We sell low-cost household goods online and want a slim robotic vacuum mop for small flats.
Buyers want bare floors kept tidy between proper cleanings, with nothing to set up.

1. Volume is 200,000 a year. It retails at about 13 US dollars, so the factory cost should stay under 9.
2. It must run under furniture with 80 mm of free height. The body, without its brushes, must fit within 320 mm in any direction. Ready to run, it weighs no more than 850 g.
3. In one pass it sweeps, takes up dust, hair, sand and fine crumbs by air, and wipes with a damp cloth. It must sweep right up to a wall that it runs along.
4. It carries 50 g of dust and water.
5. It runs for 80 minutes on a charge, from a 3.7 V supply at 3.6 W, and travels at 0.15 m/s or more at that voltage.
6. It charges overnight from our stock lead: 5 V, 1 A at most, with a 3.5 x 1.35 mm barrel plug.
7. It has no app, remote or map. It must find its own way out from walls and corners, and stop by itself when it is stuck.
8. One press starts it, the next stops it, and a light shows that it is on.
9. The user empties it without tools and without turning it over. Any cover opened for this must bear a careless push of 10 N on its edge.
10. No rigid part underneath may catch on a 3 mm joint between floors.
11. It is used indoors on hard floors, dusty or slightly wet.

## Design

**What the brief comes down to**

1. **Energy.** 3.6 W for 1.33 h is 4.8 Wh, or 1.3 Ah at 3.7 V. A 14500 cell of about 0.8 Ah fails. One 18650 of 1.8 Ah (6.7 Wh) does it with room for ageing. It lies flat, 18.6 mm thick.

2. **Power split.** Drive and brushes get 1.3 W, the fan 2.2 W. The price rules out a motor for each job.

**Finding the way out without sensors**

3. **A swivelling wheel turret.** The usual layout is two geared motors, one per wheel. It fits, but needs a second motor, gear train and motor switch, and logic that decides when to turn. I use one FA-130 motor with a vertical output shaft. A mitre pair in a free turret turns the axle. While the robot can roll, the torque goes into the wheels. When it is blocked, the same torque swings the turret until the wheels find a free direction. Both wheels are fast on one axle, so the turret then keeps its heading. The motor stays in the body, so no wire crosses the swivel.

4. **Ratio.** 44/10 x 44/12 x 44/12 = 59.2. At 7,500 rpm the shaft makes 127 rpm, and 30 mm wheels give 0.20 m/s.

5. **Torque.** Rated motor torque gives 0.6 x 59.2 x 0.7 = 25 mN m at the shaft, or 1.7 N at the tread before the brushes take their share. I estimate 0.9 N of drag with a damp cloth and 5 mN m per brush. At the motor that is 0.9 x 15 / (59.2 x 0.7) + 10 / (43 x 0.7) = 0.66 mN m, a tenth over its rating, though far under its 2.4 mN m stall. So the ratio must still rise by a tenth, which leaves 0.18 m/s. The turret should swing at about 1.5 N of thrust; this must be tested.

6. **Swivel bearing.** The turret's 7 mm neck runs 13 mm deep in a bush of the gear case. Its 0.2 mm of play tips the rim by 0.4 mm, so it stays off the base, 0.9 mm away. The neck is acetal and the bush ABS, greased.

**Brushes 88 mm off the centre line**

7. **Belts.** The spindles stand 81 mm from their gears. A gear train would need about five more gears a side. Two 1.6 mm round belts do it, and slip when a brush jams. The brush gears mesh with each other, so the brushes counter-rotate at 127 x 44/32 = 174 rpm. The tufts reach 88 + 49 = 137 mm sideways, past the body's 135.

**Air, dirt and a bin that lifts out**

8. **Bin over fan.** A bin beside the fan would fit, but its ports would be in its sides, and it would scrape over its seals whenever it is lifted. I stack them: scroll up to 25 mm, ports at 35.9, bin from 38.6 to 62, lid at 67. Both ports face up, and the latched bin squeezes 4 mm sponge into a 2.7 mm gap.

9. **Fan.** A 64 mm impeller at 10,000 rpm has a tip speed of 33.5 m/s. I count on about 500 Pa and 1.2 l/s, to be tested. 1,000 Pa at that flow would take 1.2 W of air power, and the motor gives only 1.26 W at its shaft.

10. **Nozzle.** 1.2 l/s through 36 x 7 mm rises at about 5 m/s. That lifts dust, small crumbs and 0.5 mm sand, which sinks at 4 m/s, but not 1 mm grains, at 7. A V-shaped rubber scraper leads dirt to it.

11. **Lid.** Its edge lies 167 mm behind the hinge, so 10 N give 1.67 N m, shared by two goosenecks. Each is a 16 mm strap on three ribs, 7 mm deep. I estimate 22 MPa in the ribs, about half of ABS's yield, for a push at mid-edge. At a corner one gooseneck takes more, at worst nearly all: close to 40 MPa.

12. **Cloth.** Two hook patches hold the front half just clear of the floor. The rest trails by its own weight, so the idlers keep their load.

**Knowing that it is stuck**

13. **Bumper.** The front band slides 3 mm on two posts against 0.35 to 0.7 N of spring and presses one microswitch. The turret does the escaping; the controller only counts bumps. More than 12 in 20 s, none in 2 minutes or one of 10 s stops the robot. So does a drive current over 0.8 A for 0.5 s.

**Making 200,000 a year for under 9 dollars**

- One cavity at a 40 s cycle makes 200,000 in 2,200 h, so injection moulding suits every plastic piece.
- Straight-pull moulds keep tooling cheap. Only the shell and the belt pulley need slides. Lid, bin and impeller use steel that shuts off at 3 degrees.
- ABS for housings (1.8 mm show walls, 1.5 mm hidden). PP for bin, wheels, idlers and impeller. Acetal for turret, spindles and most gears, with PA6 for the motor pinion and output gear. TPE for tyres, scraper and motor sleeve.
- Shaft and axle are headed from stainless wire and knurled. The mitre gears press on up to a shoulder, which sets their mesh without shims.
- Seals, felt and cloth are die-cut.
- Bought: two can motors, cell with protection board, two switches, lamp, charging socket, connectors, belts, pins, tufts, hook tape and 34 tapping screws.

**Wires**

- The board sits over the gear case, under the button. Its five plugs all differ, so none can be swapped.
- Pairs of 26 AWG run through pinch pegs on the base; the cell's leads are 24 AWG.
- Both motors at stall would draw 1.2 + 1.8 = 3 A and trip the 1.5 A fuse, so they start one after the other.

**Order of assembly**

1. Snap the idlers and their pins into the base from below; screw in the scraper under its strip.
2. Build the gear case with motor, gears and turret; screw it to the base.
3. Fit the brush spindles and stretch on the belts.
4. Fit the sleeved fan motor with its impeller, the scroll cover and the seals.
5. Strap in the cell; fit switch, socket and board; plug in.
6. Fit bumper, bin, button and lid to the shell; screw the deck on from below.
7. Close the body with six screws from below; click on the brushes and hang the cloth.

For service, brushes and cloth pull off by hand, and six screws open the body.

**Check against the brief**

1. Cost: not costed. One drive motor, straight-pull moulds and headed shafts serve it. The sum has to include drop sensors.
2. Height: met, 68.2 of 80 mm at the bumper. Body: met, 273 mm long with the bumper out, 270 wide, of 320. Mass: met on estimate. My budget by units was 640 g, but shell and lid bring it nearer 720 g of 850; to be weighed.
3. Sweeping along a wall: met by only 2 mm, with new bristles; worn ones may fall short, so the tufts' wear must be tested and their length set by it. Pickup and wiping: to be tested. Rice and 1 mm sand are too heavy for this air flow; for the sand a narrower nozzle must be worked out.
4. Payload of 50 g: to be tested. The bin holds only about 110 ml below the edge of its standpipe; above that, dirt can fall back. So 50 g fits only at 0.45 g/ml or more, and loose fluff is lighter: for it the bin must grow.
5. Run time: met by calculation, 6.7 / 3.6 = 1.9 h with a new cell, against 1.33. Speed: met at 3.7 V, about 0.19 m/s with a damp cloth, or 0.18 once the ratio has risen, against 0.15. Near 3.0 V it falls to about 0.14.
6. Charging: met, 0.6 A of the 1 A allowed fills 1.8 Ah in about 4 h.
7. Escape and stopping when stuck: to be tested.
8. One press and light: met, with a lamp on the board that lights the polycarbonate button from below.
9. Emptying: met, the lid opens 100 degrees and a large hand, or two small ones, pinches both latches, 120 mm apart. The 10 N push: not shown at a corner. Each gooseneck's share must be worked out, and the ribs deepened if it nears yield; then to be tested.
10. Floor joints: missed at a square 3 mm step. The underside clears it, with 3.5 mm under the turret and 4 mm under nozzle and hubs, but a 24 mm idler needs 0.88 of its load as push there, about 1.6 N. Either one needs more than the 1.5 N at which the turret should swing aside. Rounded joints are to be tested. Before release, wheels and turret must be changed until it crosses a square step too, unless the buyer accepts that it turns aside there as at a wall. To be worked out are the thrust that larger wheels need at a step, and how the turret can keep its heading up to that thrust and still swing at a wall.
11. Wet floors: to be tested. Only the gear case is closed, so puddles are out.

It also wanders at random and misses patches. How much of a flat one charge covers must be tested, and the buyer asked if that is tidy enough.

It has no drop sensor, and if someone forgets to block the stairs, 0.7 kg falls on whoever is below. Before release it must sense an edge on every side and stop by itself, since the turret can also push it backward after a swing. To be worked out are the places of the sensors, which must reach an edge before any wheel does, their wires to the board, and how far the robot rolls on once the motor is off. None of the changes that this text still calls for is in the model yet.

design.py (build123d, millimetres) builds the pieces and their assembly, and ends with product, the parts list, where each made piece names the folder of its shop programs. Its other words: bodies: what moves as one, the first standing still; joins: how the copies of a body hold; joints: a tree, each at 0 in the pose drawn; after: joints that move first; holds_by: the pair that keeps a setting, or hand, or load; stops: copies that meet at the end of a range; couples: gears, screws, belts and cables; followers: pushed along until they touch; rolls: how it runs on the floor; springs: their two ends; cables: drawn only; order: each copy with the way it comes from, and how far; show: about six seconds of the product at work; comes_out: pulls right out; along: threaded on before the wire is fixed; in_place: wound, tied or threaded where it sits; limbs: a latch, tab or flap that bends as part of its piece; yearly: how many are made in a year; spec: the ratings, loads, sizes and flows of such a product; drives: what moves each axis; tools: tool points with their payload. Part 1 of 3:

FILE: design.py
"""Floor robot: sweeps, vacuums and wipes. +y is forward, +x its right side."""
from functools import cache
from math import acos, atan2, cos, degrees, dist, pi, radians, sin, sqrt, tan

from build123d import *


# ---- Mouldings ----
WALL, THIN, RIB = 1.8, 1.5, 1.0            # show walls, hidden walls, ribs
DRAFT, PLAY, LEAD_IN = 0.6, 0.2, 0.3       # degrees; running clearance; chamfer at bores
SHUT, GATE_WELL = 3, 0.7                   # degrees where steel shuts on steel; depth of the dimples that clear a sprue's stub
BOSS, PILOT, SCREW_HOLE = 4.4, 1.7, 2.4    # for ST2.2 tapping screws
BIG_BOSS, BIG_PILOT, BIG_HOLE = 6, 2.3, 3.2  # for ST2.9 tapping screws
SIDES = (1, -1)

# ---- Body ----
R, TOP, LEAN, EDGE_R = 135, 67, 5, 1.5
SEAT = TOP - WALL                          # top of the shell, underside of deck and lid
WEB_Z = SEAT - THIN                        # underside of the shell's top plate
SKIRT_Z, BASE_Z, BASE_R = 14, 7, 128.2
FLOOR = BASE_Z + THIN                      # inside of the base
LEDGE_R, DECK_R, TAB_R, TAB_W = 128.3, 114.5, 119, 38
BORE_R, WEB_R = 126.6, 124                 # shell's lower opening, rear edge of its top plate
END_Y, END_ANGLE, END_X = 4, 25, 112       # the slanted step at which the rear wall ends
PAD_W, PAD_X, PAD_H = 7.5, 122, 0.7        # raised tips of the deck
VENTS, VENT_PITCH, VENT_W, VENT_Z, COMB_Z = 9, 3.9, 3.8, 22, 61
NOTCH_R, NOTCH_ANGLE, COMB_BEVEL = 131.8, 16.6, 1
TIE_ANGLE = 28                             # ribs from the top plate to the rear wall
TOWER_Z = 53.5                             # where the base's screw towers meet their bosses
SHELL_SCREWS = [(s * 60, 102) for s in SIDES]
REAR_SCREWS = [(s * x, y) for x, y in ((114, -14), (97, -68)) for s in SIDES]
DECK_SCREWS = [(s * x, y) for x, y in ((35.5, 36.5), (60.5, 36.5), (24, 104)) for s in SIDES]   # the open lid bears between two
CUP_Z = 59.5                               # floor of the cups that take the deck's short bosses
WEB_WINDOWS = [(s * 49, 73, 44, 32) for s in SIDES] + [(0, 49, 60, 14), (0, 110, 30, 12)]  # x, y, width, length
BASE_GATE, BIN_GATE = (0, -14), (0, -20)

# ---- Lid and button ----
LID_FRONT, LID_REAR_R, LID_HALF, LID_TAPER = 35, 122, 101.5, 11
LID_CORNERS, SEAM = (24, 18), 0.5
STRIP_Y, STRIP_L, STRIP_W, STRIP_TIP = 36.2, 130, 7.2, 4
GROOVE_W, GROOVE_H = 1, 0.7
SHELL_GATE = (0, STRIP_Y)                  # under the hinge strip
GRIP_R, GRIP_ANGLES = 111.5, (11.2, 6.6)   # the trapezoid thumb pad
RECESS_R, RECESS_ANGLES, RECESS_Z = 126, (11.2, 9.6), 64
HINGE_Y, HINGE_Z, HINGE_X, HINGE_PIN, HINGE_PIN_L = 46, 60.6, 48, 4, 23
NECK_R, NECK_W, ARM_W, LID_OPEN = 15.2, 7, 16, 100                      # goosenecks: inner radius, depth and width
ARM_RIB, ARM_RIB_PITCH, LID_RIB_H, LID_RIB_L = 1.8, 5.2, 3, 60          # three ribs back each, and run on under the lid
LID_GUSSET = 4                             # with it the ribs see 22 MPa when 10 N push on the open lid
CATCH_W, CATCH_T, KEEPER_Y, KEEPER_Z = 13, 1.2, -122.7, 51.5
BARB, BARB_ANGLE, CATCH_BEND = 1, 50, 6
BUTTON_Y, BUTTON_L, BUTTON_W, BUTTON_R = 71.5, 38, 18, 6.5
BUTTON_FLANGE, BUTTON_STROKE, KEY_H = 1.5, 0.25, 5
BUTTON_Z = SEAT - 1.5                      # the flange stands 0.4 under the deck, so that no tolerance presses the switch
BUTTON_SEAT = BUTTON_Z - 1.1               # the shell's ledge under it, which a press on one end doesn't reach
BOARD_STOPS = [(s * 13.6, -10) for s in SIDES]           # from the button's middle, beside the board's posts
BOARD_STOP_D, BOARD_STOP_GAP = 2.2, 0.1

# ---- Bumper ----
STROKE, BUMPER_IN_R, BUMPER_TOP, BUMPER_T, BUMPER_FALL, BUMPER_GAP = 3, 119, 68.2, 2.2, 3, 8
BUMPER_Z = SKIRT_Z + 0.3
GUIDE_X, GUIDE_Z, GUIDE_Y, NICHE_W = 42, 26, 106.4, 13   # guide posts and the niches that they enter
SPRING_WIRE, SPRING_D, SPRING_L, SPRING_FREE, SPRING_COILS = 0.4, 6.7, 15, 18, 18     # 0.35 N the pair at rest, 0.7 N at full stroke
SPRING_Y = GUIDE_Y + 1.4
SWITCH_X, SWITCH_Y, SWITCH_Z, SWITCH_SIZE = 2.7, 117, 18, (12.8, 6.5, 5.8)          # D2F-size microswitch
SWITCH_HOLES, SWITCH_TABS = [(s * 3.25, -1.75) for s in SIDES], 5.08                # its holes, and the pitch of its tabs
LEVER_PIVOT, LEVER_L, LEVER_T, LEVER_ANGLE = (5.2, 3.42), 12.8, 0.3, 18             # the stroke takes its tip from 9.3 to 5.3 off the holes
FINGER_T, FINGER_GAP, STOP_X = 1.4, 0.2, 10

# ---- Drive: 44/10 x 44/12 x 44/12 x 16/16 = 59.2 to the wheels, 43 to the brushes
MODULE, PRESSURE, BACKLASH, SHIFT, FACE = 0.5, 20, 0.08, 0.3, 2.8
Z_MOTOR, Z_WHEEL, Z_PINION, Z_BRUSH = 10, 44, 12, 32
Z_BEVEL, BEVEL_MODULE, BEVEL_FRONT, BEVEL_BACK, BEVEL_HUB = 16, 0.75, 4.2, 8.6, 9.4
PIN_D, PIN_L, SHAFT_D = 2, 16, 2.5
MITRE_SEAT, SHOULDER_D, SHOULDER_T = 3, 4.2, 1   # a mitre gear passes over the other knurls, and is pressed on up to a shoulder
PRESS, TIGHT = 0.04, 0.09                  # interference on knurled or trapped shafts, and of pulleys and tufts
TURRET_Y, TURRET_R, TURRET_Z, TURRET_TOP, TURRET_NECK = 74, 26.8, 5, 32.5, 7
TURRET_SCREW_Y, TURRET_SCREW_Z = 17, 21
WHEEL_R, RIM_R, TYRE_W, TYRE_X, TREADS = 15, 12.5, 6, 15.8, 30
AXLE_L, SADDLE_X, SADDLE_T, BEAD, STRETCH = 39, 10.8, 2.4, 0.5, 0.03
COLLAR_R, CASE_Z, CASE_TOP, THRUST_Z, BUSH_Z = 27.4, 36, 48, 26.6, 41.1
LEVELS = [38.1 + 3.3 * k for k in range(3)]              # undersides of the three wheels
PIN_Z, SHAFT_Z, SHAFT_L = 35, 18.2, 32.6
GEAR_WELL = 5                              # in the cover, over each reduction gear's gate
CASE_PLAN = [(-53, -15), (21, -15), (21, 33), (-15, 33), (-20, 15), (-53, 15)]  # from the turret's axis
CASE_LUGS = [(-53.6, -5), (21.6, -2), (-4, 33.6)]
MOUNT_R, MOUNT_ANGLES = 30.8, (15, 135, 255)
MOTOR_D, MOTOR_FLATS, MOTOR_L, MOTOR_BOSS = 20.1, 15.1, 25, 6.15                # FA-130 can
MOTOR_SHAFT, MOTOR_NOSE, MOTOR_SLEEVE = 38, 9.4, 12      # its shaft, and how far this stands out in front; the sleeve round it
BRUSH_GEAR_ANGLE, JOURNAL, PULLEY_FLATS = 113, 4, 3
PULLEY_D, PULLEY_W, BELT_D, BELT_Z = 12, 3.6, 1.6, 51.7
IDLER_X, IDLER_Y, IDLER_R, IDLER_W, IDLER_PIN_L = 80, -70, 12, 9, 18
IDLER_THROAT = 1.85                        # through this the pin snaps into its seats

# ---- Brushes ----
BRUSH_R, TUFTS, HUB_D = 50, 6, 24
BRUSH_X, BRUSH_Y = 88, 80                  # no further out than the wall leaves room for their pulleys
HUB_Z, HUB_TOP, SOCKET_D, SOCKET_Z, SNAP_Z = 4, 9, 7, 14.2, 6                   # the hub clears a 3 mm edge
HUB_WELL_R, HUB_WELL_Z = 15.5, HUB_TOP + 0.5             # its recess in the base
POST_W, POST_T, POST_SLOT, POST_BARB = 3.2, 2.2, 1.3, 0.4                       # the spindle's forked flat end
TUFT_D, TUFT_ROOT, TUFT_Z, TUFT_DROOP = 2.4, 6, 7.2, 11
TUFT_BEND = 1.7                            # by this much the floor bends the tufts up

# ---- Air path
INLET_Y, INLET_L, INLET_W, INLET_R = 6, 36, 7, 2         # the fan's 1.2 l/s rise through it at 5 m/s
LIP_Z, RISER_WALL = 4, 2.4                 # the nozzle's lower edge
DUCT_Z, SEAL_T, BIN_Z, BIN_TOP, BIN_WALL = 35.9, 4, 38.6, 60.7, 1.2             # the latched bin keeps the foam squeezed as base and bin give way
WELL_Z = BIN_Z - 0.3                       # room to press the bin past its click
WELL_Y, WELL_W, WELL_L, WELL_DRAFT = -39, 112, 126, 2
WELL_CORNERS = (40, 14)                    # front and rear differ, so the bin enters one way only
BAY_R, BAY_Z, LATCH_X, LATCH_Y = 24, 43.8, 59.5, -33     # finger bays, in line with the seals' push
LATCH_W, LATCH_T, LATCH_LEAN, LATCH_BARB, LATCH_BEND = 11, 1.6, 1, 1, 5.5       # the bin's latches
COVER_LIP, COVER_PLAY, COVER_BEAD, COVER_BEAD_L = 4, 0.1, 0.5, 30               # the bin's cover snaps in on two beads
FAN_Y, FAN_R, BLADES, FAN_Z, BLADE_TOP, BACK_R = -62, 32, 14, 11, 24, 27
SCROLL_Z, SCROLL_RADII, SCROLL_ANGLES, MOUTH = 25, (34.5, 46), (250, 555), (36, -120)
SCROLL_SCREW_ANGLES, WIRE_ANGLE, WIRE_SLOT = (320, 400, 485, 550), 515, 3.4
EYE_R, LAND_R = 17.5, 22.5                 # fan inlet and its seal
BAFFLE = [(114.5, SCROLL_Z), (125.3, 49), (125.8, 58)]   # outer face of the exhaust guide
FAN_MOTOR_D, FAN_MOTOR_L, FAN_MOTOR_Z = 24.4, 12.5, 12   # 300-size can
SLEEVE_T, SLEEVE_L, SLEEVE_SQUEEZE = 1.2, 9, 0.25        # its rubber sleeve over the ribs, which the pocket clamps onto it
SLEEVE_WALL, SLEEVE_STRETCH = 0.7, 0.02    # between the ribs, which spread into the room that it leaves; its stretch on the can
SLEEVE_LIP, SLEEVE_HOLE = 0.8, 21.8        # by this lip the can draws the sleeve into the pocket
FILTER_R, FILTER_Z, FILTER_T = 28, 50, 1.5
FELT_TOP = FILTER_Z + FILTER_T - 0.3       # the felt is squeezed by 20%
FRAME_TOP = FELT_TOP + WALL
BIN_GAP, CLAMP_W = -0.6, 11.4              # the bin's outline from the well's; width of the scraper's clamp
SCRAPER_Y, SCRAPER_T, KNEE_X, WING_L, WING_ANGLE = -1.4, 1.2, 19, 27, 45        # its wings lead the dirt to the nozzle
CLAMP_BACK, CLAMP_Z = 4.8, 14.5            # the clamp's screws stand so far behind the blade
CLOTH_L, CLOTH_W, CLOTH_R, PATCH_L, PATCH_W = 138, 60, 3, 46, 32
CLOTH_Y, CLOTH_T, PATCH_X, PATCH_T = -54, 3.5, 38, 1.8
CLOTH_TILT = 2                             # the patches hold its front half 1 to 2 clear of the floor, and the rest trails by its own weight

# ---- Electrics
CELL_X, CELL_Y, CELL_Z, CELL_D, CELL_L, STRAP_PITCH = 54, 58, 19, 18.6, 69, 25  # 18650 with its protection board
CELL_PAD, CELL_PAD_T = (14, 10, 1), 3      # foam under the strap, squeezed by 1
BOARD_Y, BOARD_Z, BOARD_L, BOARD_W, BOARD_T = 68, 55.5, 72, 36, 1.6
BOARD_HOLES = [(s * 14.5, -2.5) for s in SIDES]
LAMP_X = 9                                 # beside the key switch, under the button
# Side-entry JST sockets, no two alike: x along the board's rear edge, ways, pitch, width, depth and height
SOCKETS = {"jack": (-28, 2, 1.5, 6, 5, 3.7), "drive": (-17.5, 3, 2, 9.9, 6, 5.5), "fan": (3, 2, 2, 7.9, 6, 5.5),
           "bump": (12.5, 2, 1.25, 5.75, 4.05, 4.25), "cell": (24.5, 3, 2.5, 10.9, 7, 6)}
WIRE_D, WIRE_Z, WIRE_GRIP = 1, FLOOR + 4, 1.9            # 26 AWG UL1061, above the floor ribs; the gap that pinches a pair
CELL_WIRE_D = 1.4                          # 24 AWG
WIRE_CLIPS = {"fan": (-54, 8), "fan rear": (-52, -20), "bump": (37.5, 76), "drive": (-61, 61), "jack": (-92, 2)}
JACK_ANGLE, JACK_R, JACK_SIZE, JACK_FLANGE = 197, 130.4, 7, 8   # on the left side


# ---- Geometry that follows from the sizes ----
def slope(height, angle=DRAFT):
    return height * tan(radians(angle))


def polar(radius, angle, centre=(0, 0)):
    return centre[0] + radius * cos(radians(angle)), centre[1] + radius * sin(radians(angle))


def bearing(a, b):
    return degrees(atan2(b[1] - a[1], b[0] - a[0]))


def skin(z):
    """Outer radius of the leaning side wall."""
    return R - slope(SEAT - z, LEAN)


def spiral(angle):
    """Radius of the scroll."""
    (r0, r1), (a0, a1) = SCROLL_RADII, SCROLL_ANGLES
    return r0 + (r1 - r0) * (angle - a0) / (a1 - a0)


def meshed(turn, teeth, mate_teeth, direction):
    """How far a gear is turned to mesh with one that is turned by `turn`."""
    return direction + 180 - 180 / mate_teeth + (direction - turn) * teeth / mate_teeth


TURRET, FAN = (0, TURRET_Y), (0, FAN_Y)
STAGE = MODULE * (Z_WHEEL + Z_PINION) / 2
GEAR_PINS = [(-2 * STAGE, 0), (-STAGE, 0)]
MOTOR_X = -2 * STAGE - MODULE * (Z_WHEEL + Z_MOTOR) / 2
BRUSHES = [(s * BRUSH_X, BRUSH_Y) for s in SIDES]
IDLERS = [(s * IDLER_X, IDLER_Y) for s in SIDES]
LEFT_GEAR = polar(MODULE * ((Z_WHEEL + Z_BRUSH) / 2 - SHIFT), BRUSH_GEAR_ANGLE, TURRET)
BELT_SPAN, PAIR, ACROSS = dist(LEFT_GEAR, BRUSHES[1]), MODULE * Z_BRUSH, dist(LEFT_GEAR, BRUSHES[0])
# The right brush gear meshes with the left one, where both belts come out equally long.
RIGHT_GEAR = polar(PAIR, bearing(LEFT_GEAR, BRUSHES[0]) + degrees(acos((PAIR ** 2 + ACROSS ** 2 - BELT_SPAN ** 2) / (2 * PAIR * ACROSS))), LEFT_GEAR)
BRUSH_GEARS = [RIGHT_GEAR, LEFT_GEAR]
BRUSH_GEAR_SEATS = [(x, y - TURRET_Y) for x, y in BRUSH_GEARS]
MOUNTS = [polar(MOUNT_R, a) for a in MOUNT_ANGLES]
SCROLL_SCREWS = [polar(spiral(a) + 3.2, a, FAN) for a in SCROLL_SCREW_ANGLES]
WING_MIDDLE = polar(WING_L / 2, WING_ANGLE, (KNEE_X, SCRAPER_Y))
WING_SCREW = polar(CLAMP_BACK, WING_ANGLE - 90, WING_MIDDLE)
CLAMP_SCREWS = [(-WING_SCREW[0], WING_SCREW[1]), (0, SCRAPER_Y - CLAMP_BACK), WING_SCREW]
STRAP_SCREWS = [(CELL_X + s * STRAP_PITCH / 2, CELL_Y) for s in SIDES]
BOARD_POSTS = [(x, y + BOARD_Y - TURRET_Y) for x, y in BOARD_HOLES]
STRAP_Z, BOARD_TOP, COVER_TOP = CELL_Z + CELL_D / 2 + CELL_PAD_T - 1, BOARD_Z + BOARD_T, CASE_TOP + THIN
BUSH_TOP = BELT_Z - PULLEY_W / 2 - PLAY
LEVER_X, LEVER_Y, LEVER_Z = SWITCH_X + LEVER_PIVOT[0], SWITCH_Y + LEVER_PIVOT[1], SWITCH_Z + SWITCH_SIZE[2] / 2
FINGER_Y = LEVER_Y + slope(LEVER_X + FINGER_T / 2, LEVER_ANGLE) + LEVER_T / 2 + FINGER_GAP
SWITCH_POSTS = [(x + SWITCH_X, y + SWITCH_Y) for x, y in SWITCH_HOLES]
POCKET_R, ARM_FRONT, LATCH_Z = FAN_MOTOR_D / 2 + SLEEVE_T - SLEEVE_SQUEEZE, NECK_W - HINGE_PIN / 2, BAY_Z - BIN_WALL
SLEEVE_BORE = (1 - SLEEVE_STRETCH) * FAN_MOTOR_D
SOCKET_Y = BOARD_Y - BOARD_W / 2 + 0.8
CATCH_Y, BARB_Z, KEEPER_TOP = SEAM - LID_REAR_R, KEEPER_Z - slope(BARB, 90 - BARB_ANGLE), RECESS_Z - THIN - 0.3
LATCH_FACE, BEAD_Z = LATCH_X + LATCH_LEAN, BIN_TOP - COVER_LIP / 2
MOTOR_TAIL_Z = CASE_Z + MOTOR_NOSE - MOTOR_SHAFT
ON_CLOTH = Pos(0, CLOTH_Y - CLOTH_W / 2) * Rot(CLOTH_TILT, 0, 0) * Pos(0, CLOTH_W / 2)
ON_PATCH = [ON_CLOTH * Pos(s * PATCH_X, (CLOTH_W - PATCH_W) / 2 - 1, CLOTH_T) for s in SIDES]


# ---- Outlines ----
def oblong(width, length, radius=0):
    with BuildSketch() as plan:
        RectangleRounded(width, length, radius) if radius else Rectangle(width, length)
    return plan.face()


def polygon(points, radius=0, grow=0):
    with BuildSketch() as plan:
        with BuildLine():
            Polyline(*points, close=True)
        make_face()
        if radius:
            fillet(plan.vertices(), radius)
        if grow:
            offset(amount=grow, kind=Kind.INTERSECTION)
    return plan.face()


def sector(r0, r1, half0, half1=None, middle=-90):
    """Part of a ring; its inner and outer arcs may span different angles."""
    inner, outer = ([polar(r, middle + k * half) for k in (-1, 0, 1)] for r, half in ((r0, half0), (r1, half1 or half0)))
    with BuildSketch() as plan:
        with BuildLine():
            ThreePointArc(*outer)
            Line(outer[2], inner[2])
            ThreePointArc(*inner[::-1])
            Line(inner[0], outer[0])
        make_face()
    return plan.face()


def flatted(diameter, flats):
    """A circle with two flats across x."""
    with BuildSketch() as plan:
        Circle(diameter / 2)
        Rectangle(flats, 2 * diameter, mode=Mode.INTERSECT)
    return plan.face()


def behind(shift):
    """All that lies behind the slanted ends of the rear wall."""
    far = R + 40
    y = lambda x: END_Y + shift + slope(R - x, END_ANGLE)
    return polygon([(-far, -far), (far, -far), (far, y(far)), (END_X, y(END_X)), (-END_X, y(END_X)), (-far, y(far))])


def lid_plan(grow):
    rear_half = LID_HALF - slope(LID_FRONT + R, LID_TAPER)
    with BuildSketch() as plan:
        Polygon((-rear_half, -R), (rear_half, -R), (LID_HALF, LID_FRONT), (-LID_HALF, LID_FRONT), align=None)
        Circle(LID_REAR_R, mode=Mode.INTERSECT)
        fillet([v for v in plan.vertices() if v.Y < -LID_FRONT], LID_CORNERS[1])
        fillet([v for v in plan.vertices() if v.Y > 0], LID_CORNERS[0])
        offset(amount=grow)
    return plan.face()


def strip_plan(grow=0):
    x, y = STRIP_L / 2, STRIP_W / 2
    corners = [(x, 0), (x - STRIP_TIP, y), (STRIP_TIP - x, y), (-x, 0), (STRIP_TIP - x, -y), (x - STRIP_TIP, -y)]
    return polygon([(a, b + STRIP_Y) for a, b in corners], grow=grow)


def button_plan(grow=0):
    return oblong(BUTTON_L + 2 * grow, BUTTON_W + 2 * grow, BUTTON_R + grow)


def well_plan(grow=0):
    with BuildSketch() as plan:
        Rectangle(WELL_W + 2 * grow, WELL_L + 2 * grow)
        for s, radius in zip(SIDES, WELL_CORNERS):
            fillet(plan.vertices().group_by(Axis.Y)[-1 if s > 0 else 0], radius + grow)
    return plan.face()


def inlet_plan(grow=0):
    return oblong(INLET_L + 2 * grow, INLET_W + 2 * grow, INLET_R + grow)


def chevron(front, back, past=0):
    """A band along the scraper's blade, between two distances ahead of it; it runs past the wings' tips."""
    tip = polar(WING_L + past, WING_ANGLE, (KNEE_X, SCRAPER_Y))
    right = lambda ahead: [(KNEE_X - slope(ahead, WING_ANGLE / 2), SCRAPER_Y + ahead), polar(ahead, WING_ANGLE + 90, tip)]
    half = right(back) + right(front)[::-1]
    return polygon(half + [(-x, y) for x, y in half[::-1]])


def clamp_plan():
    """The scraper's flange, and the strip over it."""
    front = SCRAPER_T / 2 + 0.3
    return chevron(front, front - CLAMP_W, 2)


def scroll_plan(wall=0):
    """The volute, widening from its tongue to the mouth behind the exhaust slots; with a wall, its outside."""
    first, last = SCROLL_ANGLES[0] + (21 if wall else 0), SCROLL_ANGLES[1]
    points = [polar(spiral(a) + wall, a, FAN) for a in (first + (last - first) * k / 8 for k in range(9))]
    left, right = (-MOUTH[0] - wall, MOUTH[1]), (MOUTH[0] + wall, MOUTH[1] + 0.6 * wall)
    with BuildSketch() as plan:
        with BuildLine():
            for k in range(0, 8, 2):
                ThreePointArc(*points[k:k + 3])
            Polyline(points[-1], left, (left[0], -R), (right[0], -R), right, polar(spiral(first) + wall + 1.6, first, FAN), points[0])
        make_face()
    return plan.face()


def flank(count, shift, module, addendum=0.9):
    """Radius and half angle of an involute tooth at its root, base, middle and tip."""
    pitch, angle = module * count / 2, radians(PRESSURE)
    base, root, tip = pitch * cos(angle), pitch - module * (1.25 - shift), pitch + module * (addendum + shift)
    involute = lambda a: tan(a) - a
    half = lambda r: degrees((pi / 2 + 2 * shift * tan(angle) - BACKLASH / 2 / module) / count + involute(angle) - involute(acos(min(base / r, 1))))
    start = max(base, root + 0.1)
    return [(r, half(r)) for r in (root, start, (start + tip) / 2, tip)]


def gear_plan(count, shift, hollow):
    """A ring of involute teeth. Wheels have the full addendum, pinions a shorter one that keeps their tips blunt."""
    rows = flank(count, shift, MODULE, 1 if count > Z_PINION else 0.9)
    up, down = ([polar(r, s * half) for r, half in rows] for s in (-1, 1))
    with BuildLine() as tooth:
        Line(*up[:2])
        ThreePointArc(*up[1:])
        Line(up[3], down[3])
        ThreePointArc(*down[:0:-1])
        Polyline(down[1], down[0], polar(rows[0][0], 360 / count - rows[0][1]))
    return Face(Wire([edge.rotate(Axis.Z, 360 * k / count) for k in range(count) for edge in tooth.edges()]), [Wire.make_circle(hollow)])


# ---- Features, added to or cut from the piece that is being built ----
ADD, CUT, KEEP = Mode.ADD, Mode.SUBTRACT, Mode.INTERSECT


def prism(plan, z0, z1, draft=0):
    """Has the plan at z0, and narrows by the draft toward z1."""
    solid = Solid.extrude(plan if plan.normal_at().Z > 0 else -plan, (0, 0, abs(z1 - z0)))
    if draft:
        solid = solid.draft([face for face in solid.faces() if face.bounding_box().size.Z > 1e-3], Plane.XY, draft)
    return (solid if z1 > z0 else solid.mirror(Plane.XY)).moved(Pos(0, 0, z0))


def spun(profile):
    """A profile of (radius, z) revolved about z."""
    return Solid.revolve(Plane.XZ * polygon(profile), 360, Axis.Z)


def pad(plan, z0, z1, draft=0, mode=ADD):
    add(prism(plan, z0, z1, draft), mode=mode)


def turned(profile, mode=ADD):
    add(spun(profile), mode=mode)


def peg(diameter, z0, z1, draft=DRAFT, mode=ADD):
    """Round, rooted at z0, with the diameter at its tip z1."""
    turned([(0, z0), (diameter / 2 + slope(abs(z1 - z0), draft), z0), (diameter / 2, z1), (0, z1)], mode)


def bore(diameter, mouth, end, draft=0):
    """A hole with a lead-in at its mouth and the diameter at its end. Press seats have no draft."""
    into = LEAD_IN if end > mouth else -LEAD_IN
    r = diameter / 2 + slope(abs(end - mouth), draft)
    turned([(0, mouth), (r + LEAD_IN, mouth), (r, mouth + into), (diameter / 2, end), (0, end)], CUT)


def boss(z0, z1, diameter=BOSS, pilot=PILOT, depth=10):
    """A screw boss with its cored pilot hole."""
    peg(diameter, z0, z1, 0.8)
    depth = min(depth, abs(z1 - z0))
    bore(pilot - 2 * slope(depth - 5), z1, z1 - depth if z1 > z0 else z1 + depth, DRAFT)


def bar(profile, width, mode=ADD, plane=Plane.YZ):
    """A side profile, extruded evenly to both sides of its plane."""
    add(plane * prism(profile, -width / 2, width / 2), mode=mode)


def arch(radius, centre, foot, draft=DRAFT):
    """A round-ended slot profile about the height `centre`, which opens toward `foot`."""
    way = 1 if foot > centre else -1
    x, z, wide = radius * cos(radians(draft)), centre - way * radius * sin(radians(draft)), radius + slope(abs(foot - centre), draft)
    with BuildSketch() as profile:
        with BuildLine():
            ThreePointArc((x, z), (0, centre - way * radius), (-x, z))
            Polyline((-x, z), (-wide, foot), (wide, foot), (x, z))
        make_face()
    return profile.face()


def rod(diameter, length, chamfer_size=0.2):
    with BuildPart() as part:
        Cylinder(diameter / 2, length, align=(Align.CENTER, Align.CENTER, Align.MIN))
        chamfer(part.edges().filter_by(GeomType.CIRCLE), chamfer_size)
    return part.part


# ---- Housing ----
def rear_room():
    """The room inside the leaning rear wall, above its foot."""
    z = SKIRT_Z + THIN
    return spun([(0, z), (skin(z) - WALL, z), (R - WALL, SEAT), (0, SEAT)]).intersect(prism(behind(-2), SEAT, SKIRT_Z, DRAFT)).solid()


def shell_core():
    """The cone that the rear wall's ribs and the top plate's edge lie on."""
    return spun([(0, SKIRT_Z), (BORE_R, SKIRT_Z), (BORE_R - slope(THIN), SKIRT_Z + THIN), (WEB_R, WEB_Z), (WEB_R, SEAT), (0, SEAT)])


def jack_notch():
    notch = prism(oblong(12, JACK_SIZE + 0.5), SKIRT_Z, SKIRT_Z + JACK_SIZE + 0.3, 1)
    return notch.moved(Pos(*polar(JACK_R - 1, JACK_ANGLE)) * Rot(0, 0, JACK_ANGLE))


def latch_slots(grow=0):
    return [oblong(3.6 + 2 * grow, LATCH_W + 1 + 2 * grow).moved(Pos(s * (LATCH_FACE + PLAY - 1.8), LATCH_Y)) for s in SIDES]


def button_seat_plan(grow=0):
    return button_plan(BUTTON_FLANGE + PLAY + grow)


@cache
def make_shell():
    tall = SEAT - SKIRT_Z
    with BuildPart() as shell:
        # Leaning rear wall, and the smaller front wall behind the bumper
        turned([(0, SKIRT_Z), (skin(SKIRT_Z), SKIRT_Z), (R, SEAT), (0, SEAT)])
        pad(behind(0), SEAT, SKIRT_Z, DRAFT, KEEP)
        peg(2 * (LEDGE_R - slope(tall)), SEAT, SKIRT_Z)
        add(rear_room(), mode=CUT)
        peg(2 * (BORE_R - slope(WEB_Z - SKIRT_Z)), SKIRT_Z, WEB_Z, mode=CUT)
        # Exhaust comb under its notch
        add(spun([(skin(48) - WALL, 48), (skin(COMB_Z) - 1, COMB_Z), (NOTCH_R + 0.1, COMB_Z)]).intersect(prism(sector(WEB_R, R + 5, NOTCH_ANGLE - 1), SKIRT_Z, SEAT)).solid())
        pad(sector(LEDGE_R, R + 5, NOTCH_ANGLE + 0.05), SEAT, COMB_Z, 2, CUT)
        bevel = spun([(skin(COMB_Z) - 2 * COMB_BEVEL, COMB_Z + COMB_BEVEL), (R + 1, COMB_Z + COMB_BEVEL), (skin(COMB_Z) + COMB_BEVEL, COMB_Z - 2 * COMB_BEVEL)])
        add(bevel.intersect(prism(sector(WEB_R, R + 5, NOTCH_ANGLE - 1), SKIRT_Z, SEAT)).solid(), mode=CUT)
        with PolarLocations(NOTCH_R + 1, VENTS, -90 - VENT_PITCH * (VENTS - 1) / 2, VENT_PITCH * VENTS):
            bar(arch(VENT_W / 2, VENT_Z + VENT_W / 2, SEAT), 10, CUT)
        # Top plate under the lid, tied to the rear wall
        pad(lid_plan(WEB_R - LID_REAR_R), WEB_Z, SEAT)
        pad(sector(LID_REAR_R - 3.5, WEB_R + 1, RECESS_ANGLES[0] + 1.3), WEB_Z, SEAT, mode=CUT)
        ties = spun([(WEB_R - 1, SEAT), (WEB_R - 1, WEB_Z), (WEB_R, WEB_Z), (BORE_R - slope(THIN), SKIRT_Z + THIN), (BORE_R + 1, SKIRT_Z + 1), (skin(SKIRT_Z + 1) - 1, SKIRT_Z + 1), (R - 1, SEAT)])
        for s in SIDES:
            blade = prism(oblong(30, RIB + 2 * slope(tall)), SKIRT_Z, SEAT, DRAFT)
            add(ties.intersect(blade.moved(Rot(0, 0, s * TIE_ANGLE - 90) * Pos(BORE_R, 0))).solid())
        # Keeper for the lid's catch, on two ribs from the bin well
        length, wall_y = WELL_Y - WELL_L / 2 - KEEPER_Y, WELL_Y - WELL_L / 2
        with Locations((0, wall_y - length / 2)), GridLocations(CATCH_W + 3, 0, 2, 1):
            add(prism(oblong(1.2, length + 0.4), KEEPER_TOP, KEEPER_Z, DRAFT))
            with Locations((0, 1.8)):
                pad(oblong(1.2, length - 3), KEEPER_TOP, SEAT)
        keeper = prism(oblong(CATCH_W + 4.4, 4), KEEPER_TOP, KEEPER_Z, DRAFT).moved(Pos(0, KEEPER_Y - 2))
        add(keeper.intersect(shell_core()).solid())
        # Pockets for the lid's goosenecks, with saddles for its pins and a trough for its ribs
        reach, ahead, trough = NECK_R + NECK_W + 0.8, ARM_FRONT + 1, SEAT - LID_RIB_H - LID_GUSSET
        hinges = [(s * HINGE_X, HINGE_Y) for s in SIDES]
        with Locations(hinges):
            with Locations((0, (ahead - reach) / 2)):
                pad(oblong(ARM_W + 3.4, reach + ahead + 2.6, 1.5), SEAT, HINGE_Z - reach - 1.3, DRAFT)
            pad(oblong(HINGE_PIN_L + 3.2, HINGE_PIN + 3.2, 1.5), SEAT, HINGE_Z - HINGE_PIN, DRAFT)
            with Locations((0, -reach - LID_RIB_L / 4)):
                pad(oblong(ARM_W + 3.4, LID_RIB_L / 2 + 2.6), SEAT, trough - 1.3, DRAFT)
        # Bin well with a finger bay at each side, under whose floor the bin latches
        for grow, mode in ((BIN_WALL, ADD), (0, CUT)):
            with Locations((0, WELL_Y)):
                pad(well_plan(grow), SEAT, WELL_Z - grow, WELL_DRAFT, mode)
            with Locations((0, LATCH_Y)), GridLocations(WELL_W, 0, 2, 1):
                peg(2 * (BAY_R + grow), SEAT, BAY_Z - grow, WELL_DRAFT, mode)
        with Locations(hinges):
            with Locations((0, (ahead - reach) / 2)):
                pad(oblong(ARM_W + 0.8, reach + ahead), SEAT, HINGE_Z - reach, DRAFT, CUT)
            with Locations((0, 1 - reach - LID_RIB_L / 4)):
                pad(oblong(ARM_W + 0.8, LID_RIB_L / 2 + 2), SEAT, trough, DRAFT, CUT)
            bar(arch((HINGE_PIN + PLAY) / 2, HINGE_Z, SEAT), HINGE_PIN_L + 0.5, CUT)
        # Dimple that clears the bin's sprue
        with Locations(BIN_GATE):
            peg(7, WELL_Z - BIN_WALL, WELL_Z - BIN_WALL - GATE_WELL, 30)
            peg(5, WELL_Z, WELL_Z - GATE_WELL, 30, CUT)
        for slot in latch_slots():
            pad(slot, BAY_Z - BIN_WALL, BAY_Z, mode=CUT)
        with Locations((0, INLET_Y)):
            pad(inlet_plan(SEAL_T + 1), WELL_Z - THIN, WELL_Z, mode=CUT)
        with Locations(FAN):
            peg(2 * LAND_R + 2, WELL_Z, WELL_Z - THIN, 0, CUT)
        # Niches for the bumper's posts and springs
        spread = slope(GUIDE_Z - SKIRT_Z)
        for s in SIDES:
            rear = GUIDE_Y - slope(SEAT - GUIDE_Z)
            block = prism(oblong(NICHE_W + 3.4, 30), SEAT, SKIRT_Z, DRAFT).moved(Pos(s * GUIDE_X, rear + 15))
            add(block.intersect(Solid.make_cylinder(BORE_R + 0.5, SEAT)).solid())
            with Locations((s * GUIDE_X, SPRING_Y - spread + 15)):
                pad(oblong(NICHE_W, 30), SKIRT_Z, WEB_Z, DRAFT, CUT)
            with Locations(Pos(s * GUIDE_X, 0, GUIDE_Z) * Rot(-90, 0, 0)):
                bore(BOSS + 0.5, SPRING_Y + 0.05, GUIDE_Y - 1)
        # Notches for the bumper's switch finger and the charging socket
        with Locations((0, BORE_R)):
            pad(oblong(8, 8), SKIRT_Z, LEVER_Z + 4, 1, CUT)
        add(jack_notch(), mode=CUT)
        # Bosses, cups, stops that keep the four pulleys down, and windows under the deck
        with Locations(SHELL_SCREWS):
            boss(WEB_Z, TOWER_Z, BIG_BOSS, BIG_PILOT)
        with Locations(DECK_SCREWS):
            peg(BOSS + 3, WEB_Z, CUP_Z - THIN, 2)
            peg(BOSS + PLAY, SEAT, CUP_Z, 2, CUT)
            peg(SCREW_HOLE, CUP_Z, CUP_Z - THIN, 0, CUT)
        with Locations(BRUSHES + [(x, y + JOURNAL) for x, y in BRUSH_GEARS]):
            peg(2.4, WEB_Z, BELT_Z + PULLEY_W / 2 + 0.3, 1)
        for x, y, width, length in WEB_WINDOWS:
            with Locations((x, y)):
                pad(oblong(width, length, 4), WEB_Z, SEAT, mode=CUT)
        # Seat that guides the button and keeps it captive under the deck
        with Locations((0, BUTTON_Y)):
            pad(button_seat_plan(1.2), WEB_Z, BUTTON_SEAT - 1.2, DRAFT)
            pad(button_seat_plan(), SEAT, BUTTON_SEAT, DRAFT, CUT)
            pad(button_plan(-0.5), BUTTON_SEAT, BUTTON_SEAT - 1.2, mode=CUT)
            # Stops that carry a push on the deck into the board's posts, past the switch
            with Locations(BOARD_STOPS):
                peg(BOARD_STOP_D, BUTTON_SEAT - 1.2, BOARD_TOP + BOARD_STOP_GAP, 1)
    return shell.part


def finger_recess():
    return prism(sector(LID_REAR_R - 0.5, RECESS_R, RECESS_ANGLES[0] + 0.3, RECESS_ANGLES[1]), TOP, RECESS_Z, SHUT)


@cache
def make_deck():
    with BuildPart() as deck:
        # Rear plate with its rounded rim, raised tips, smaller front and stop tab
        peg(2 * R, SEAT, TOP, 0)
        fillet(deck.edges().filter_by(GeomType.CIRCLE).sort_by(Axis.Z)[-1], EDGE_R)
        pad(behind(0), SEAT, TOP, mode=KEEP)
        with BuildSketch(Plane.XY.offset(TOP - 0.5)):
            Circle(R - EDGE_R + 0.3)
            add(behind(0), mode=KEEP)
            add(behind(-PAD_W), mode=CUT)
            Rectangle(2 * PAD_X, 2 * R, mode=CUT)
        extrude(amount=PAD_H + 0.5)
        peg(2 * DECK_R, SEAT, TOP, 0)
        tab = degrees(TAB_W / 2 / TAB_R)
        pad(sector(DECK_R - 1, TAB_R, tab + 1.2, tab, 90), SEAT, TOP)
        # Notch over the exhaust comb, whose ribs lean on its back wall
        pad(sector(NOTCH_R, R + 5, NOTCH_ANGLE), SEAT, TOP, mode=CUT)
        pad(sector(NOTCH_R - THIN, NOTCH_R, NOTCH_ANGLE), SEAT, COMB_Z - 2, DRAFT)
        # Lid opening, hinge strip and button hole
        pad(lid_plan(SEAM), SEAT, TOP, mode=CUT)
        pad(strip_plan(GROOVE_W), TOP - GROOVE_H, TOP, mode=CUT)
        pad(strip_plan(), SEAT, TOP)
        with Locations((0, BUTTON_Y)):
            pad(button_plan(PLAY + 0.1), SEAT, TOP, mode=CUT)
        # Finger recess
        wide, narrow = RECESS_ANGLES
        pad(sector(-KEEPER_Y, RECESS_R + THIN, wide + 0.8, narrow + 0.8), SEAT, RECESS_Z - THIN)
        add(finger_recess(), mode=CUT)
        # Dimple that clears the shell's sprue, pegs that close the lid's hinge, rim ribs and bosses
        with Locations(SHELL_GATE):
            peg(6, SEAT, SEAT + GATE_WELL, 30, CUT)
        for s in SIDES:
            with Locations((s * HINGE_X, HINGE_Y)), GridLocations((ARM_W + HINGE_PIN_L) / 2 + 0.4, 0, 2, 1):
                pad(oblong(2.2, 2.6), SEAT, HINGE_Z + (HINGE_PIN + PLAY) / 2)
            for middle in (12, 40):
                pad(sector(R - WALL - 1.6, R - WALL - 0.4, 10, middle=-90 + s * (90 - middle)), SEAT, SEAT - 2.5, 2)
        with Locations(DECK_SCREWS):
            boss(SEAT, CUP_Z)
        with Locations(REAR_SCREWS):
            boss(SEAT, TOWER_Z, BIG_BOSS, BIG_PILOT, 11.5)
    return deck.part


def gooseneck(depth):
    """Side profile of a hinge arm, about the hinge's axis: from its inner face to that depth."""
    pin, outer, high = HINGE_PIN / 2, NECK_R + depth, SEAT - HINGE_Z + 0.5
    front = depth - pin
    heel, toe = (-pin - 0.2, -sqrt(NECK_R ** 2 - (pin + 0.2) ** 2)), (front - 0.2, -sqrt(outer ** 2 - (front - 0.2) ** 2))
    with BuildSketch() as profile:
        with BuildLine():
            Polyline((-NECK_R, 0), (-NECK_R - 0.05, high), (-outer - 0.05, high), (-outer, 0))
            ThreePointArc((-outer, 0), polar(outer, 225), toe)
            Polyline(toe, (front, 0), (-pin, 0), heel)
            ThreePointArc(heel, polar(NECK_R, 225), (-NECK_R, 0))
        make_face()
        fillet(profile.vertices().sort_by_distance(heel)[0], 0.7)
    return profile.face()


def arm_slab(width=ARM_W, draft=SHUT):
    """The drafted width of a hinge arm, or of one of its ribs, about the hinge's axis."""
    return prism(oblong(width, 60), TOP - HINGE_Z, -25, draft)


def catch_slab():
    """The drafted width of the catch."""
    return prism(oblong(CATCH_W, 20), TOP, KEEPER_Z - 5, SHUT).moved(Pos(0, CATCH_Y))


@cache
def make_lid():
    with BuildPart() as lid:
        pad(lid_plan(-SEAM), SEAT, TOP)
        pad(strip_plan(2 * SEAM + 0.1), SEAT, TOP, mode=CUT)
        # Thumb pad, outlined by a groove
        wide, narrow = GRIP_ANGLES
        with BuildSketch(Plane.XY.offset(TOP)):
            add(sector(GRIP_R - GROOVE_W / 2, LID_REAR_R, narrow, wide + 0.2))
            add(sector(GRIP_R + GROOVE_W / 2, LID_REAR_R + 0.1, narrow - 0.2, wide - 0.4), mode=CUT)
        extrude(amount=-GROOVE_H, mode=CUT)
        # Goosenecks: a curved strap on three ribs, which run out under the lid
        strap, rib = (Plane.YZ * prism(gooseneck(depth), -ARM_W, ARM_W) for depth in (WALL, NECK_W))
        under, root = SEAT - HINGE_Z, 1 - NECK_R - NECK_W
        low = under - LID_RIB_H
        tail = polygon([(root, under + 0.5), (root, low - LID_GUSSET), (root - LID_GUSSET, low - 1.2), (root - 2.5 * LID_GUSSET, low), (root - LID_RIB_L / 3, low),
                        (root - LID_RIB_L, under - 0.5), (root - LID_RIB_L, under + 0.5)])
        with Locations([(s * HINGE_X, HINGE_Y, HINGE_Z) for s in SIDES]):
            with Locations((0, 1 - NECK_R - 0.05)):
                pad(oblong(ARM_W, 2), 0, TOP - HINGE_Z, mode=CUT)
            add(strap.intersect(arm_slab()).solid())
            with GridLocations(ARM_RIB_PITCH, 0, 3, 1):
                add(rib.intersect(arm_slab(ARM_RIB, DRAFT)).solid())
                bar(tail, 1.2)
            add(Plane.YZ * Pos(0, 0, -HINGE_PIN_L / 2) * rod(HINGE_PIN, HINGE_PIN_L, LEAD_IN))
        # Catch: its barb lets go at a pull of about 8 N, and has a 28 degree lead-in
        face, tip = CATCH_Y - slope(TOP - KEEPER_Z), KEEPER_Y - slope(KEEPER_TOP - KEEPER_Z) - BARB
        hook = polygon([(CATCH_Y + CATCH_T, TOP), (CATCH_Y, TOP), (face, BARB_Z + slope(face - tip, 90 - BARB_ANGLE)), (tip, BARB_Z), (tip, BARB_Z - 0.4),
                        (face, BARB_Z - 4.3), (face + CATCH_T - 0.05, BARB_Z - 4.3)])
        add((Plane.YZ * prism(hook, -CATCH_W, CATCH_W)).intersect(catch_slab()).solid())
        # Ribs that stiffen the lid
        with Locations((0, WELL_Y)):
            with GridLocations(50, 0, 2, 1):
                pad(oblong(RIB, WELL_L - 10), SEAT, SEAT - 1.2)
            with GridLocations(0, 60, 1, 2):
                pad(oblong(WELL_W - 4, RIB), SEAT, SEAT - 1.2)
    return lid.part


@cache
def make_button():
    with BuildPart() as button:
        pad(button_plan(), BUTTON_Z, TOP)
        fillet(button.edges().group_by(Axis.Z)[-1], 0.5)
        # Flange under the deck, with a flat that clears the gate's stub, and a stem that rests on the switch
        pad(button_plan(BUTTON_FLANGE), BUTTON_Z, BUTTON_Z + 1.1)
        with Locations((0, BUTTON_W / 2 + BUTTON_FLANGE)):
            pad(oblong(BUTTON_L, 2 * GATE_WELL), BUTTON_Z, BUTTON_Z + 1.1, mode=CUT)
        pad(button_plan(-1.2), BUTTON_Z, TOP - 1.4, mode=CUT)
        peg(2.2, TOP - 1.4, BOARD_TOP + KEY_H, 1)
    return button.part


@cache
def make_bumper():
    """Built about the centre of its own arc, which lies one stroke ahead of the body's."""
    top = lambda r: BUMPER_TOP - slope(r - BUMPER_IN_R, BUMPER_FALL)
    foot, under = skin(BUMPER_Z), top(R - WALL) - BUMPER_T
    with BuildPart() as bumper:
        with BuildSketch(Plane.XZ) as profile:
            Polygon((foot - WALL, BUMPER_Z), (foot, BUMPER_Z), (skin(top(R)), top(R)), (BUMPER_IN_R, BUMPER_TOP),
                    (BUMPER_IN_R, BUMPER_TOP - BUMPER_T), (skin(under) - WALL, under), align=None)
            fillet(profile.vertices().sort_by(Axis.X)[-1], EDGE_R)
        revolve(axis=Axis.Z)
        pad(behind(BUMPER_GAP - STROKE), 0, 2 * TOP, mode=CUT)
        # Guide posts with spring seats
        inside = Solid.make_cylinder(skin(GUIDE_Z) - WALL / 2, TOP)
        for s in SIDES:
            wall_y = sqrt((skin(GUIDE_Z) - WALL / 2) ** 2 - GUIDE_X ** 2)
            place = Pos(s * GUIDE_X, -STROKE, GUIDE_Z) * Rot(-90, 0, 0)
            post = spun([(0, GUIDE_Y), (BOSS / 2 - LEAD_IN, GUIDE_Y), (BOSS / 2, GUIDE_Y + LEAD_IN), (BOSS / 2 + 0.2, wall_y + 6), (0, wall_y + 6)])
            seats = [prism(oblong(*size), wall_y + 6, SPRING_Y + SPRING_L, DRAFT) for size in ((SPRING_D + 1, 1.2), (1.2, SPRING_D + 1))]
            add([(place * solid).intersect(inside).solid() for solid in (post, *seats)])
            with Locations(place):
                bore(PILOT - 0.25, GUIDE_Y, GUIDE_Y + 17, DRAFT)
        # The finger that works the switch, and two ribs that meet the shell before a knock can reach it
        root, tip = skin(LEVER_Z) - WALL / 2, FINGER_Y - STROKE
        finger = polygon([(root, LEVER_Z - 3), (tip + 1.2, LEVER_Z - 2.9), (tip, LEVER_Z - 1.7), (tip, LEVER_Z + 2.2), (root, LEVER_Z + 2.4)])
        blade = Pos(0, 0, LEVER_Z) * Rot(-90, 0, 0) * prism(oblong(FINGER_T + 0.2, 10), root + 0.1, tip - 1, DRAFT)
        add((Plane.YZ * prism(finger, -FINGER_T, FINGER_T)).intersect(blade).solid())
        with Locations([Pos(s * STOP_X, 0, GUIDE_Z) * Rot(-90, 0, 0) for s in SIDES]):
            pad(oblong(RIB, 8), skin(GUIDE_Z) - 1.3, sqrt((LEDGE_R - slope(SEAT - GUIDE_Z - 4)) ** 2 - (STOP_X - RIB / 2) ** 2), DRAFT)
    return bumper.part


def idler_hood(grow, foot):
    """The arched housing over an idler, or the room in it."""
    side = Plane.YZ * prism(arch(IDLER_R + 1.2 + grow, IDLER_R, foot, 3), -IDLER_W, IDLER_W)
    return side.intersect(prism(oblong(IDLER_W + 1.4 + 2 * grow, 40), BASE_Z, 30, 1)).solid()


def cored_boss(top):
    """A tall boss on the base, cored out from below."""
    boss(FLOOR, top, depth=7.5)
    peg(2.2, BASE_Z, top - 9, mode=CUT)


def pin_seat():
    """Side profile of an idler pin's seat, which opens downward through a throat."""
    r, throat = PIN_D / 2, IDLER_THROAT / 2
    z = IDLER_R - sqrt(r ** 2 - throat ** 2)
    with BuildSketch() as profile:
        with BuildLine():
            ThreePointArc((throat, z), (0, IDLER_R + r), (-throat, z))
            Polyline((-throat, z), (-throat - 0.9, BASE_Z), (throat + 0.9, BASE_Z), (throat, z))
        make_face()
    return profile.face()

@cache
def make_base():
    with BuildPart() as base:
        # Dish, whose edge shows under the shell
        turned([(0, BASE_Z), (BASE_R - 0.7, BASE_Z), (BASE_R, SKIRT_Z), (BASE_R - 2, SKIRT_Z), (BASE_R - 2.5, FLOOR), (0, FLOOR)])
        fillet(base.edges().filter_by(GeomType.CIRCLE).sort_by(Axis.Z)[0], EDGE_R)
        # Ribs that centre the shell, and floor ribs
        centring = polygon([(BORE_R - 5, FLOOR), (BORE_R - 0.1, FLOOR), (BORE_R - 0.2, SKIRT_Z + 2), (BORE_R - 1.2, SKIRT_Z + 3), (BORE_R - 2.5, SKIRT_Z + 3)])
        with Locations([Rot(0, 0, s * a) for s in SIDES for a in (10, 62, 80, 118, 140, 158)]):
            add((Plane.YZ * prism(centring, -1, 1)).intersect(prism(oblong(RIB + 0.3, 3 * R), FLOOR, SKIRT_Z + 4, DRAFT)).solid())
        for s in SIDES:
            for x, y, size in ((88, 18, (74, RIB)), (88, -32, (66, RIB)), (72, 10, (RIB, 110))):
                with Locations((s * x, y)):
                    pad(oblong(*size), FLOOR, FLOOR + 2.5)
        # Sloping seats for the cloth's patches
        with Locations(ON_PATCH):
            pad(oblong(PATCH_L + 1, PATCH_W + 1, 1.5), PATCH_T + 1, PATCH_T, 10)
            pad(oblong(PATCH_L + 1.4, PATCH_W + 1.4, 1.7), PATCH_T - 1, PATCH_T, 10, CUT)
        # Screw towers
        with Locations(SHELL_SCREWS + REAR_SCREWS):
            peg(BIG_BOSS + 2.8, FLOOR, TOWER_Z + 1.2)
            peg(BIG_BOSS + PLAY, BASE_Z, TOWER_Z - THIN, mode=CUT)
            bore(BIG_BOSS + PLAY, TOWER_Z + 1.2, TOWER_Z)
            peg(BIG_HOLE, TOWER_Z - THIN, TOWER_Z, 0, CUT)
        # Turret collar that carries the gear case, and a backstop for the drive motor with a sump for its shaft
        with Locations(TURRET):
            peg(2 * (COLLAR_R + THIN), FLOOR, CASE_Z)
            with Locations(MOUNTS):
                cored_boss(CASE_Z)
            peg(2 * COLLAR_R, BASE_Z, CASE_Z, mode=CUT)
            with Locations(GEAR_PINS[0]):
                pad(oblong(8, 5.2), CASE_Z, PIN_Z - 1.4, mode=CUT)
            with Locations((MOTOR_X, 0)):
                stop, sump = CASE_Z - MOTOR_L - 0.4, MOTOR_TAIL_Z - 0.8
                turned([(0, sump - 1.2), (3, sump - 1.2), (5.4, BASE_Z), (6.8, BASE_Z), (6.8, stop), (0, stop)])
                turned([(0, sump), (2.4, sump), (5.4, FLOOR - 0.4), (5.45, stop), (0, stop)], CUT)
        # Brush towers with their bushes, over the hubs' recesses
        roof = spun([(0, FLOOR), (HUB_WELL_R + 1, FLOOR), (HUB_WELL_R - 1, HUB_WELL_Z + THIN), (0, HUB_WELL_Z + THIN)])
        add([roof.moved(Pos(*place)).intersect(Solid.make_cylinder(BASE_R - 1.5, TOP)).solid() for place in BRUSHES])
        with Locations(BRUSHES):
            peg(JOURNAL + 3.4, FLOOR, BUSH_TOP, 2.2)
            turned([(0, BASE_Z), (HUB_WELL_R, BASE_Z), (HUB_D / 2 + 1, HUB_WELL_Z), (0, HUB_WELL_Z)], CUT)
            peg(SOCKET_D + 0.3, BASE_Z, SOCKET_Z + 0.6, mode=CUT)
            peg(JOURNAL + 0.8, SOCKET_Z + 0.6, BUSH_TOP - 5, 2, CUT)
            bore(JOURNAL + PLAY, BUSH_TOP, BUSH_TOP - 5, DRAFT)
        # Nozzle and its riser; scraper slit and clamp bosses
        with Locations((0, INLET_Y)):
            pad(inlet_plan(RISER_WALL), BASE_Z, DUCT_Z, DRAFT)
            pad(inlet_plan(RISER_WALL), BASE_Z, LIP_Z, 20)
            pad(inlet_plan(), LIP_Z, DUCT_Z, DRAFT, CUT)
        pad(chevron(SCRAPER_T / 2 + 0.25, -SCRAPER_T / 2 - 0.25, 0.3), BASE_Z, FLOOR, mode=CUT)
        with Locations(CLAMP_SCREWS):
            boss(FLOOR, CLAMP_Z)
        # The sprue stands on this stud, and is cut off level with the nozzle's lip
        with Locations(BASE_GATE):
            peg(5, BASE_Z, LIP_Z, 5)
        # Fan scroll, a pocket for its motor, and a channel that keeps the wires under the impeller
        scroll = prism(scroll_plan(1.7), FLOOR, SCROLL_Z, DRAFT).cut(prism(scroll_plan(), SCROLL_Z, FLOOR, DRAFT))
        add(scroll.intersect(prism(polygon([(-60, MOUTH[1] + 2), (60, MOUTH[1] + 2), (60, 0), (-60, 0)]), FLOOR, SCROLL_Z, 2)).solid())
        with Locations(SCROLL_SCREWS):
            cored_boss(SCROLL_Z)
        with Locations(FAN):
            pocket = FAN_MOTOR_Z + SLEEVE_L + 1.5
            peg(2 * POCKET_R + 2.4, FLOOR, pocket)
            turned([(0, FLOOR), (POCKET_R - 0.1, FLOOR), (POCKET_R + 0.05, pocket - 1.2), (POCKET_R + 0.4, pocket), (0, pocket)], CUT)
            with PolarLocations(POCKET_R - 1, 6, WIRE_ANGLE + 30):
                pad(oblong(3, 1.2), FLOOR, FAN_MOTOR_Z - SLEEVE_LIP, DRAFT)
            for radius in (POCKET_R, spiral(WIRE_ANGLE) + 0.8):
                with PolarLocations(radius, 1, WIRE_ANGLE):
                    pad(oblong(6, WIRE_SLOT + 0.4), SCROLL_Z, FLOOR, DRAFT, CUT)
            with PolarLocations(BACK_R, 1, WIRE_ANGLE), GridLocations(0, WIRE_GRIP + RIB, 1, 2):
                pad(oblong(18, RIB), FLOOR, FLOOR + THIN)
        # Idler hoods, into which wheel and pin snap from below
        with Locations(IDLERS):
            housing = Plane.YZ * prism(arch(PIN_D / 2 + 1.4, IDLER_R, FLOOR, 8), -IDLER_PIN_L, IDLER_PIN_L)
            add(housing.intersect(prism(oblong(IDLER_PIN_L + 3.2, 10), FLOOR, 2 * IDLER_R, 1)).solid())
            add(idler_hood(THIN, FLOOR))
            add(idler_hood(0, BASE_Z), mode=CUT)
            seat = Plane.YZ * prism(pin_seat(), -IDLER_PIN_L, IDLER_PIN_L)
            add(seat.intersect(prism(oblong(IDLER_PIN_L + 0.6, 10), BASE_Z, 2 * IDLER_R, 1)).solid(), mode=CUT)
        # Cell box, whose side walls tie its end walls against a fall; cradle ribs, and the strap's bosses
        with Locations((CELL_X, CELL_Y)):
            pad(oblong(CELL_D + 3.2, CELL_L + 4.4, 1.5), FLOOR, CELL_Z + 2, DRAFT)
            pad(oblong(CELL_D + 0.8, CELL_L + 0.8), CELL_Z + 2, FLOOR, DRAFT, CUT)
            with GridLocations(0, 40, 1, 2):
                pad(oblong(CELL_D + 1.5, 1.4), FLOOR, CELL_Z - 4, DRAFT)
            add(Plane.XZ * Pos(0, CELL_Z + 0.2, -25) * rod(CELL_D + 0.4, 50), mode=CUT)
        with Locations(STRAP_SCREWS):
            cored_boss(STRAP_Z)
        # Posts for the bumper switch
        with Locations(SWITCH_POSTS[0]):
            boss(FLOOR, SWITCH_Z, pilot=1.55)
        with Locations(SWITCH_POSTS[1]):
            peg(3.6, FLOOR, SWITCH_Z)
            peg(1.85, SWITCH_Z, SWITCH_Z + 3)
        # Slotted cradle for the charging socket, deeper on the side that takes the plug's push
        with Locations(Rot(0, 0, JACK_ANGLE) * Pos(JACK_R - JACK_FLANGE, 0)):
            with Locations((-1.6, 0)), GridLocations(0, JACK_SIZE + 2.8, 1, 2):
                pad(oblong(9.6, 2.6), FLOOR, SKIRT_Z + JACK_SIZE, DRAFT)
            pad(oblong(1.5, JACK_SIZE + 2), FLOOR, SKIRT_Z, DRAFT)
            pad(oblong(1.9, 2 * JACK_SIZE), SKIRT_Z + JACK_SIZE, SKIRT_Z, DRAFT, CUT)
        # Wire clips: pairs of pegs that pinch the wires and spare their solder joints
        with Locations(list(WIRE_CLIPS.values())), GridLocations(WIRE_GRIP + 1.8, 0, 2, 1):
            peg(1.8, FLOOR, FLOOR + 7)
    return base.part


# ---- Fan and bin
def impeller_cone():
    """Inside it the blades stand on the back plate; outside it they hang from the ring."""
    plate = FAN_Z + 1.2
    return spun([(0, FAN_Z), (BACK_R, FAN_Z), (BACK_R, plate), (BACK_R + slope(BLADE_TOP - plate, SHUT), BLADE_TOP), (0, BLADE_TOP)])


@cache
def make_impeller():
    plate, dome = FAN_Z + 1.2, FAN_MOTOR_Z + FAN_MOTOR_L + 2
    with BuildSketch() as blade:
        with BuildLine():
            ThreePointArc(polar(19, 0), polar(25, -11), polar(FAN_R + 1, -29))
            offset(amount=0.65)
        make_face()
    inner = prism(blade.face(), FAN_Z, BLADE_TOP, 1).intersect(impeller_cone()).solid()
    rim = spun([(0, FAN_Z), (FAN_R - 0.3, FAN_Z), (FAN_R - 0.1, BLADE_TOP), (0, BLADE_TOP)]).cut(impeller_cone())
    outer = prism(blade.face(), BLADE_TOP, FAN_Z, 1).intersect(rim).solid()
    with BuildPart() as impeller:
        # Back plate, dome over the motor and hub
        skirt = POCKET_R + 2.7
        turned([(skirt, FAN_Z), (BACK_R, FAN_Z), (BACK_R, plate), (skirt + 1.2, plate), (skirt + 0.8, dome - 2), (skirt - 2.4, dome + 1.2), (2.5, dome + 1.2),
                (2.4, dome + 6.5), (0, dome + 6.5), (0, dome), (skirt - 2.9, dome), (skirt - 0.4, dome - 2.5)])
        bore(PIN_D - PRESS, dome, dome + 6.5)
        # Backward-curved blades, tied by a ring outside the back plate
        with PolarLocations(0, BLADES):
            add([inner, outer])
        turned([(BACK_R + 1, BLADE_TOP - 1.2), (FAN_R, BLADE_TOP - 1.2), (FAN_R, BLADE_TOP), (BACK_R + 1, BLADE_TOP)])
    return impeller.part


@cache
def make_motor_sleeve():
    """As moulded; stretched over the can, its ribs stand out by the squeeze past the pocket's wall."""
    with BuildPart() as sleeve:
        with BuildSketch(Plane.XY.offset(-SLEEVE_LIP)):
            Circle(SLEEVE_BORE / 2 + SLEEVE_WALL)
            with PolarLocations((SLEEVE_BORE + SLEEVE_T) / 2, 12, 15):
                Circle(SLEEVE_T / 2)
            Circle(SLEEVE_HOLE / 2, mode=CUT)
        extrude(amount=SLEEVE_LIP + SLEEVE_L)
        peg(SLEEVE_BORE, 0, SLEEVE_L, 0, CUT)
    return sleeve.part


def baffle_notch():
    """Room for the lid's catch and its keeper."""
    return prism(oblong(CATCH_W + 10, 30), TOP, KEEPER_Z - 7, SHUT).moved(Pos(0, KEEPER_Y - 5))


def baffle_slab():
    return prism(polygon([(-MOUTH[0] - 1, -R), (MOUTH[0] + 1, -R), (MOUTH[0] + 1, -90), (-MOUTH[0] - 1, -90)]), SCROLL_Z, BAFFLE[-1][1], SHUT)


@cache
def make_scroll_cover():
    top = SCROLL_Z + THIN
    with BuildPart() as cover:
        pad(scroll_plan(1.7), SCROLL_Z, top)
        turned([(0, SCROLL_Z), (BAFFLE[0][0], SCROLL_Z), (BAFFLE[0][0] + 0.3, top), (0, top)], KEEP)
        # Guide that spreads the exhaust over the slots
        add(spun(BAFFLE + [(r - 1.4, z) for r, z in BAFFLE[::-1]]).intersect(baffle_slab()).solid())
        add(baffle_notch(), mode=CUT)
        with Locations(SCROLL_SCREWS):
            peg(BOSS + 2.4, SCROLL_Z, top, 0)
            peg(SCREW_HOLE, SCROLL_Z, top, 0, CUT)
        with Locations(FAN):
            # Inlet cone with a finger guard
            turned([(0, top), (BACK_R + 1, top), (LAND_R, DUCT_Z), (0, DUCT_Z)])
            turned([(0, SCROLL_Z), (BACK_R, SCROLL_Z), (LAND_R - 1, DUCT_Z - THIN), (EYE_R, DUCT_Z - THIN), (EYE_R, DUCT_Z), (0, DUCT_Z)], CUT)
            turned([(9, DUCT_Z - THIN), (10.4, DUCT_Z - THIN), (10.4, DUCT_Z), (9, DUCT_Z)])
            with PolarLocations(0, 3, 0, 180):
                pad(oblong(2 * EYE_R + 2, 1.4), DUCT_Z - THIN, DUCT_Z)
            # Rib round the impeller's ring, against air that would flow back over it
            turned([(FAN_R + 0.7, SCROLL_Z), (FAN_R + 0.75, BLADE_TOP - 1.2), (FAN_R + 2.15, BLADE_TOP - 1.2), (FAN_R + 2.2, SCROLL_Z)])
            # Tongue that closes the wire slot
            with PolarLocations(spiral(WIRE_ANGLE) + 0.8, 1, WIRE_ANGLE):
                pad(oblong(1.5, WIRE_SLOT + 0.2), SCROLL_Z, FLOOR + 1.8, DRAFT)
    return cover.part


def latch_slab():
    """The drafted width of the bin's latches."""
    return prism(oblong(2 * R, LATCH_W), BIN_TOP, BIN_Z - 1, SHUT)
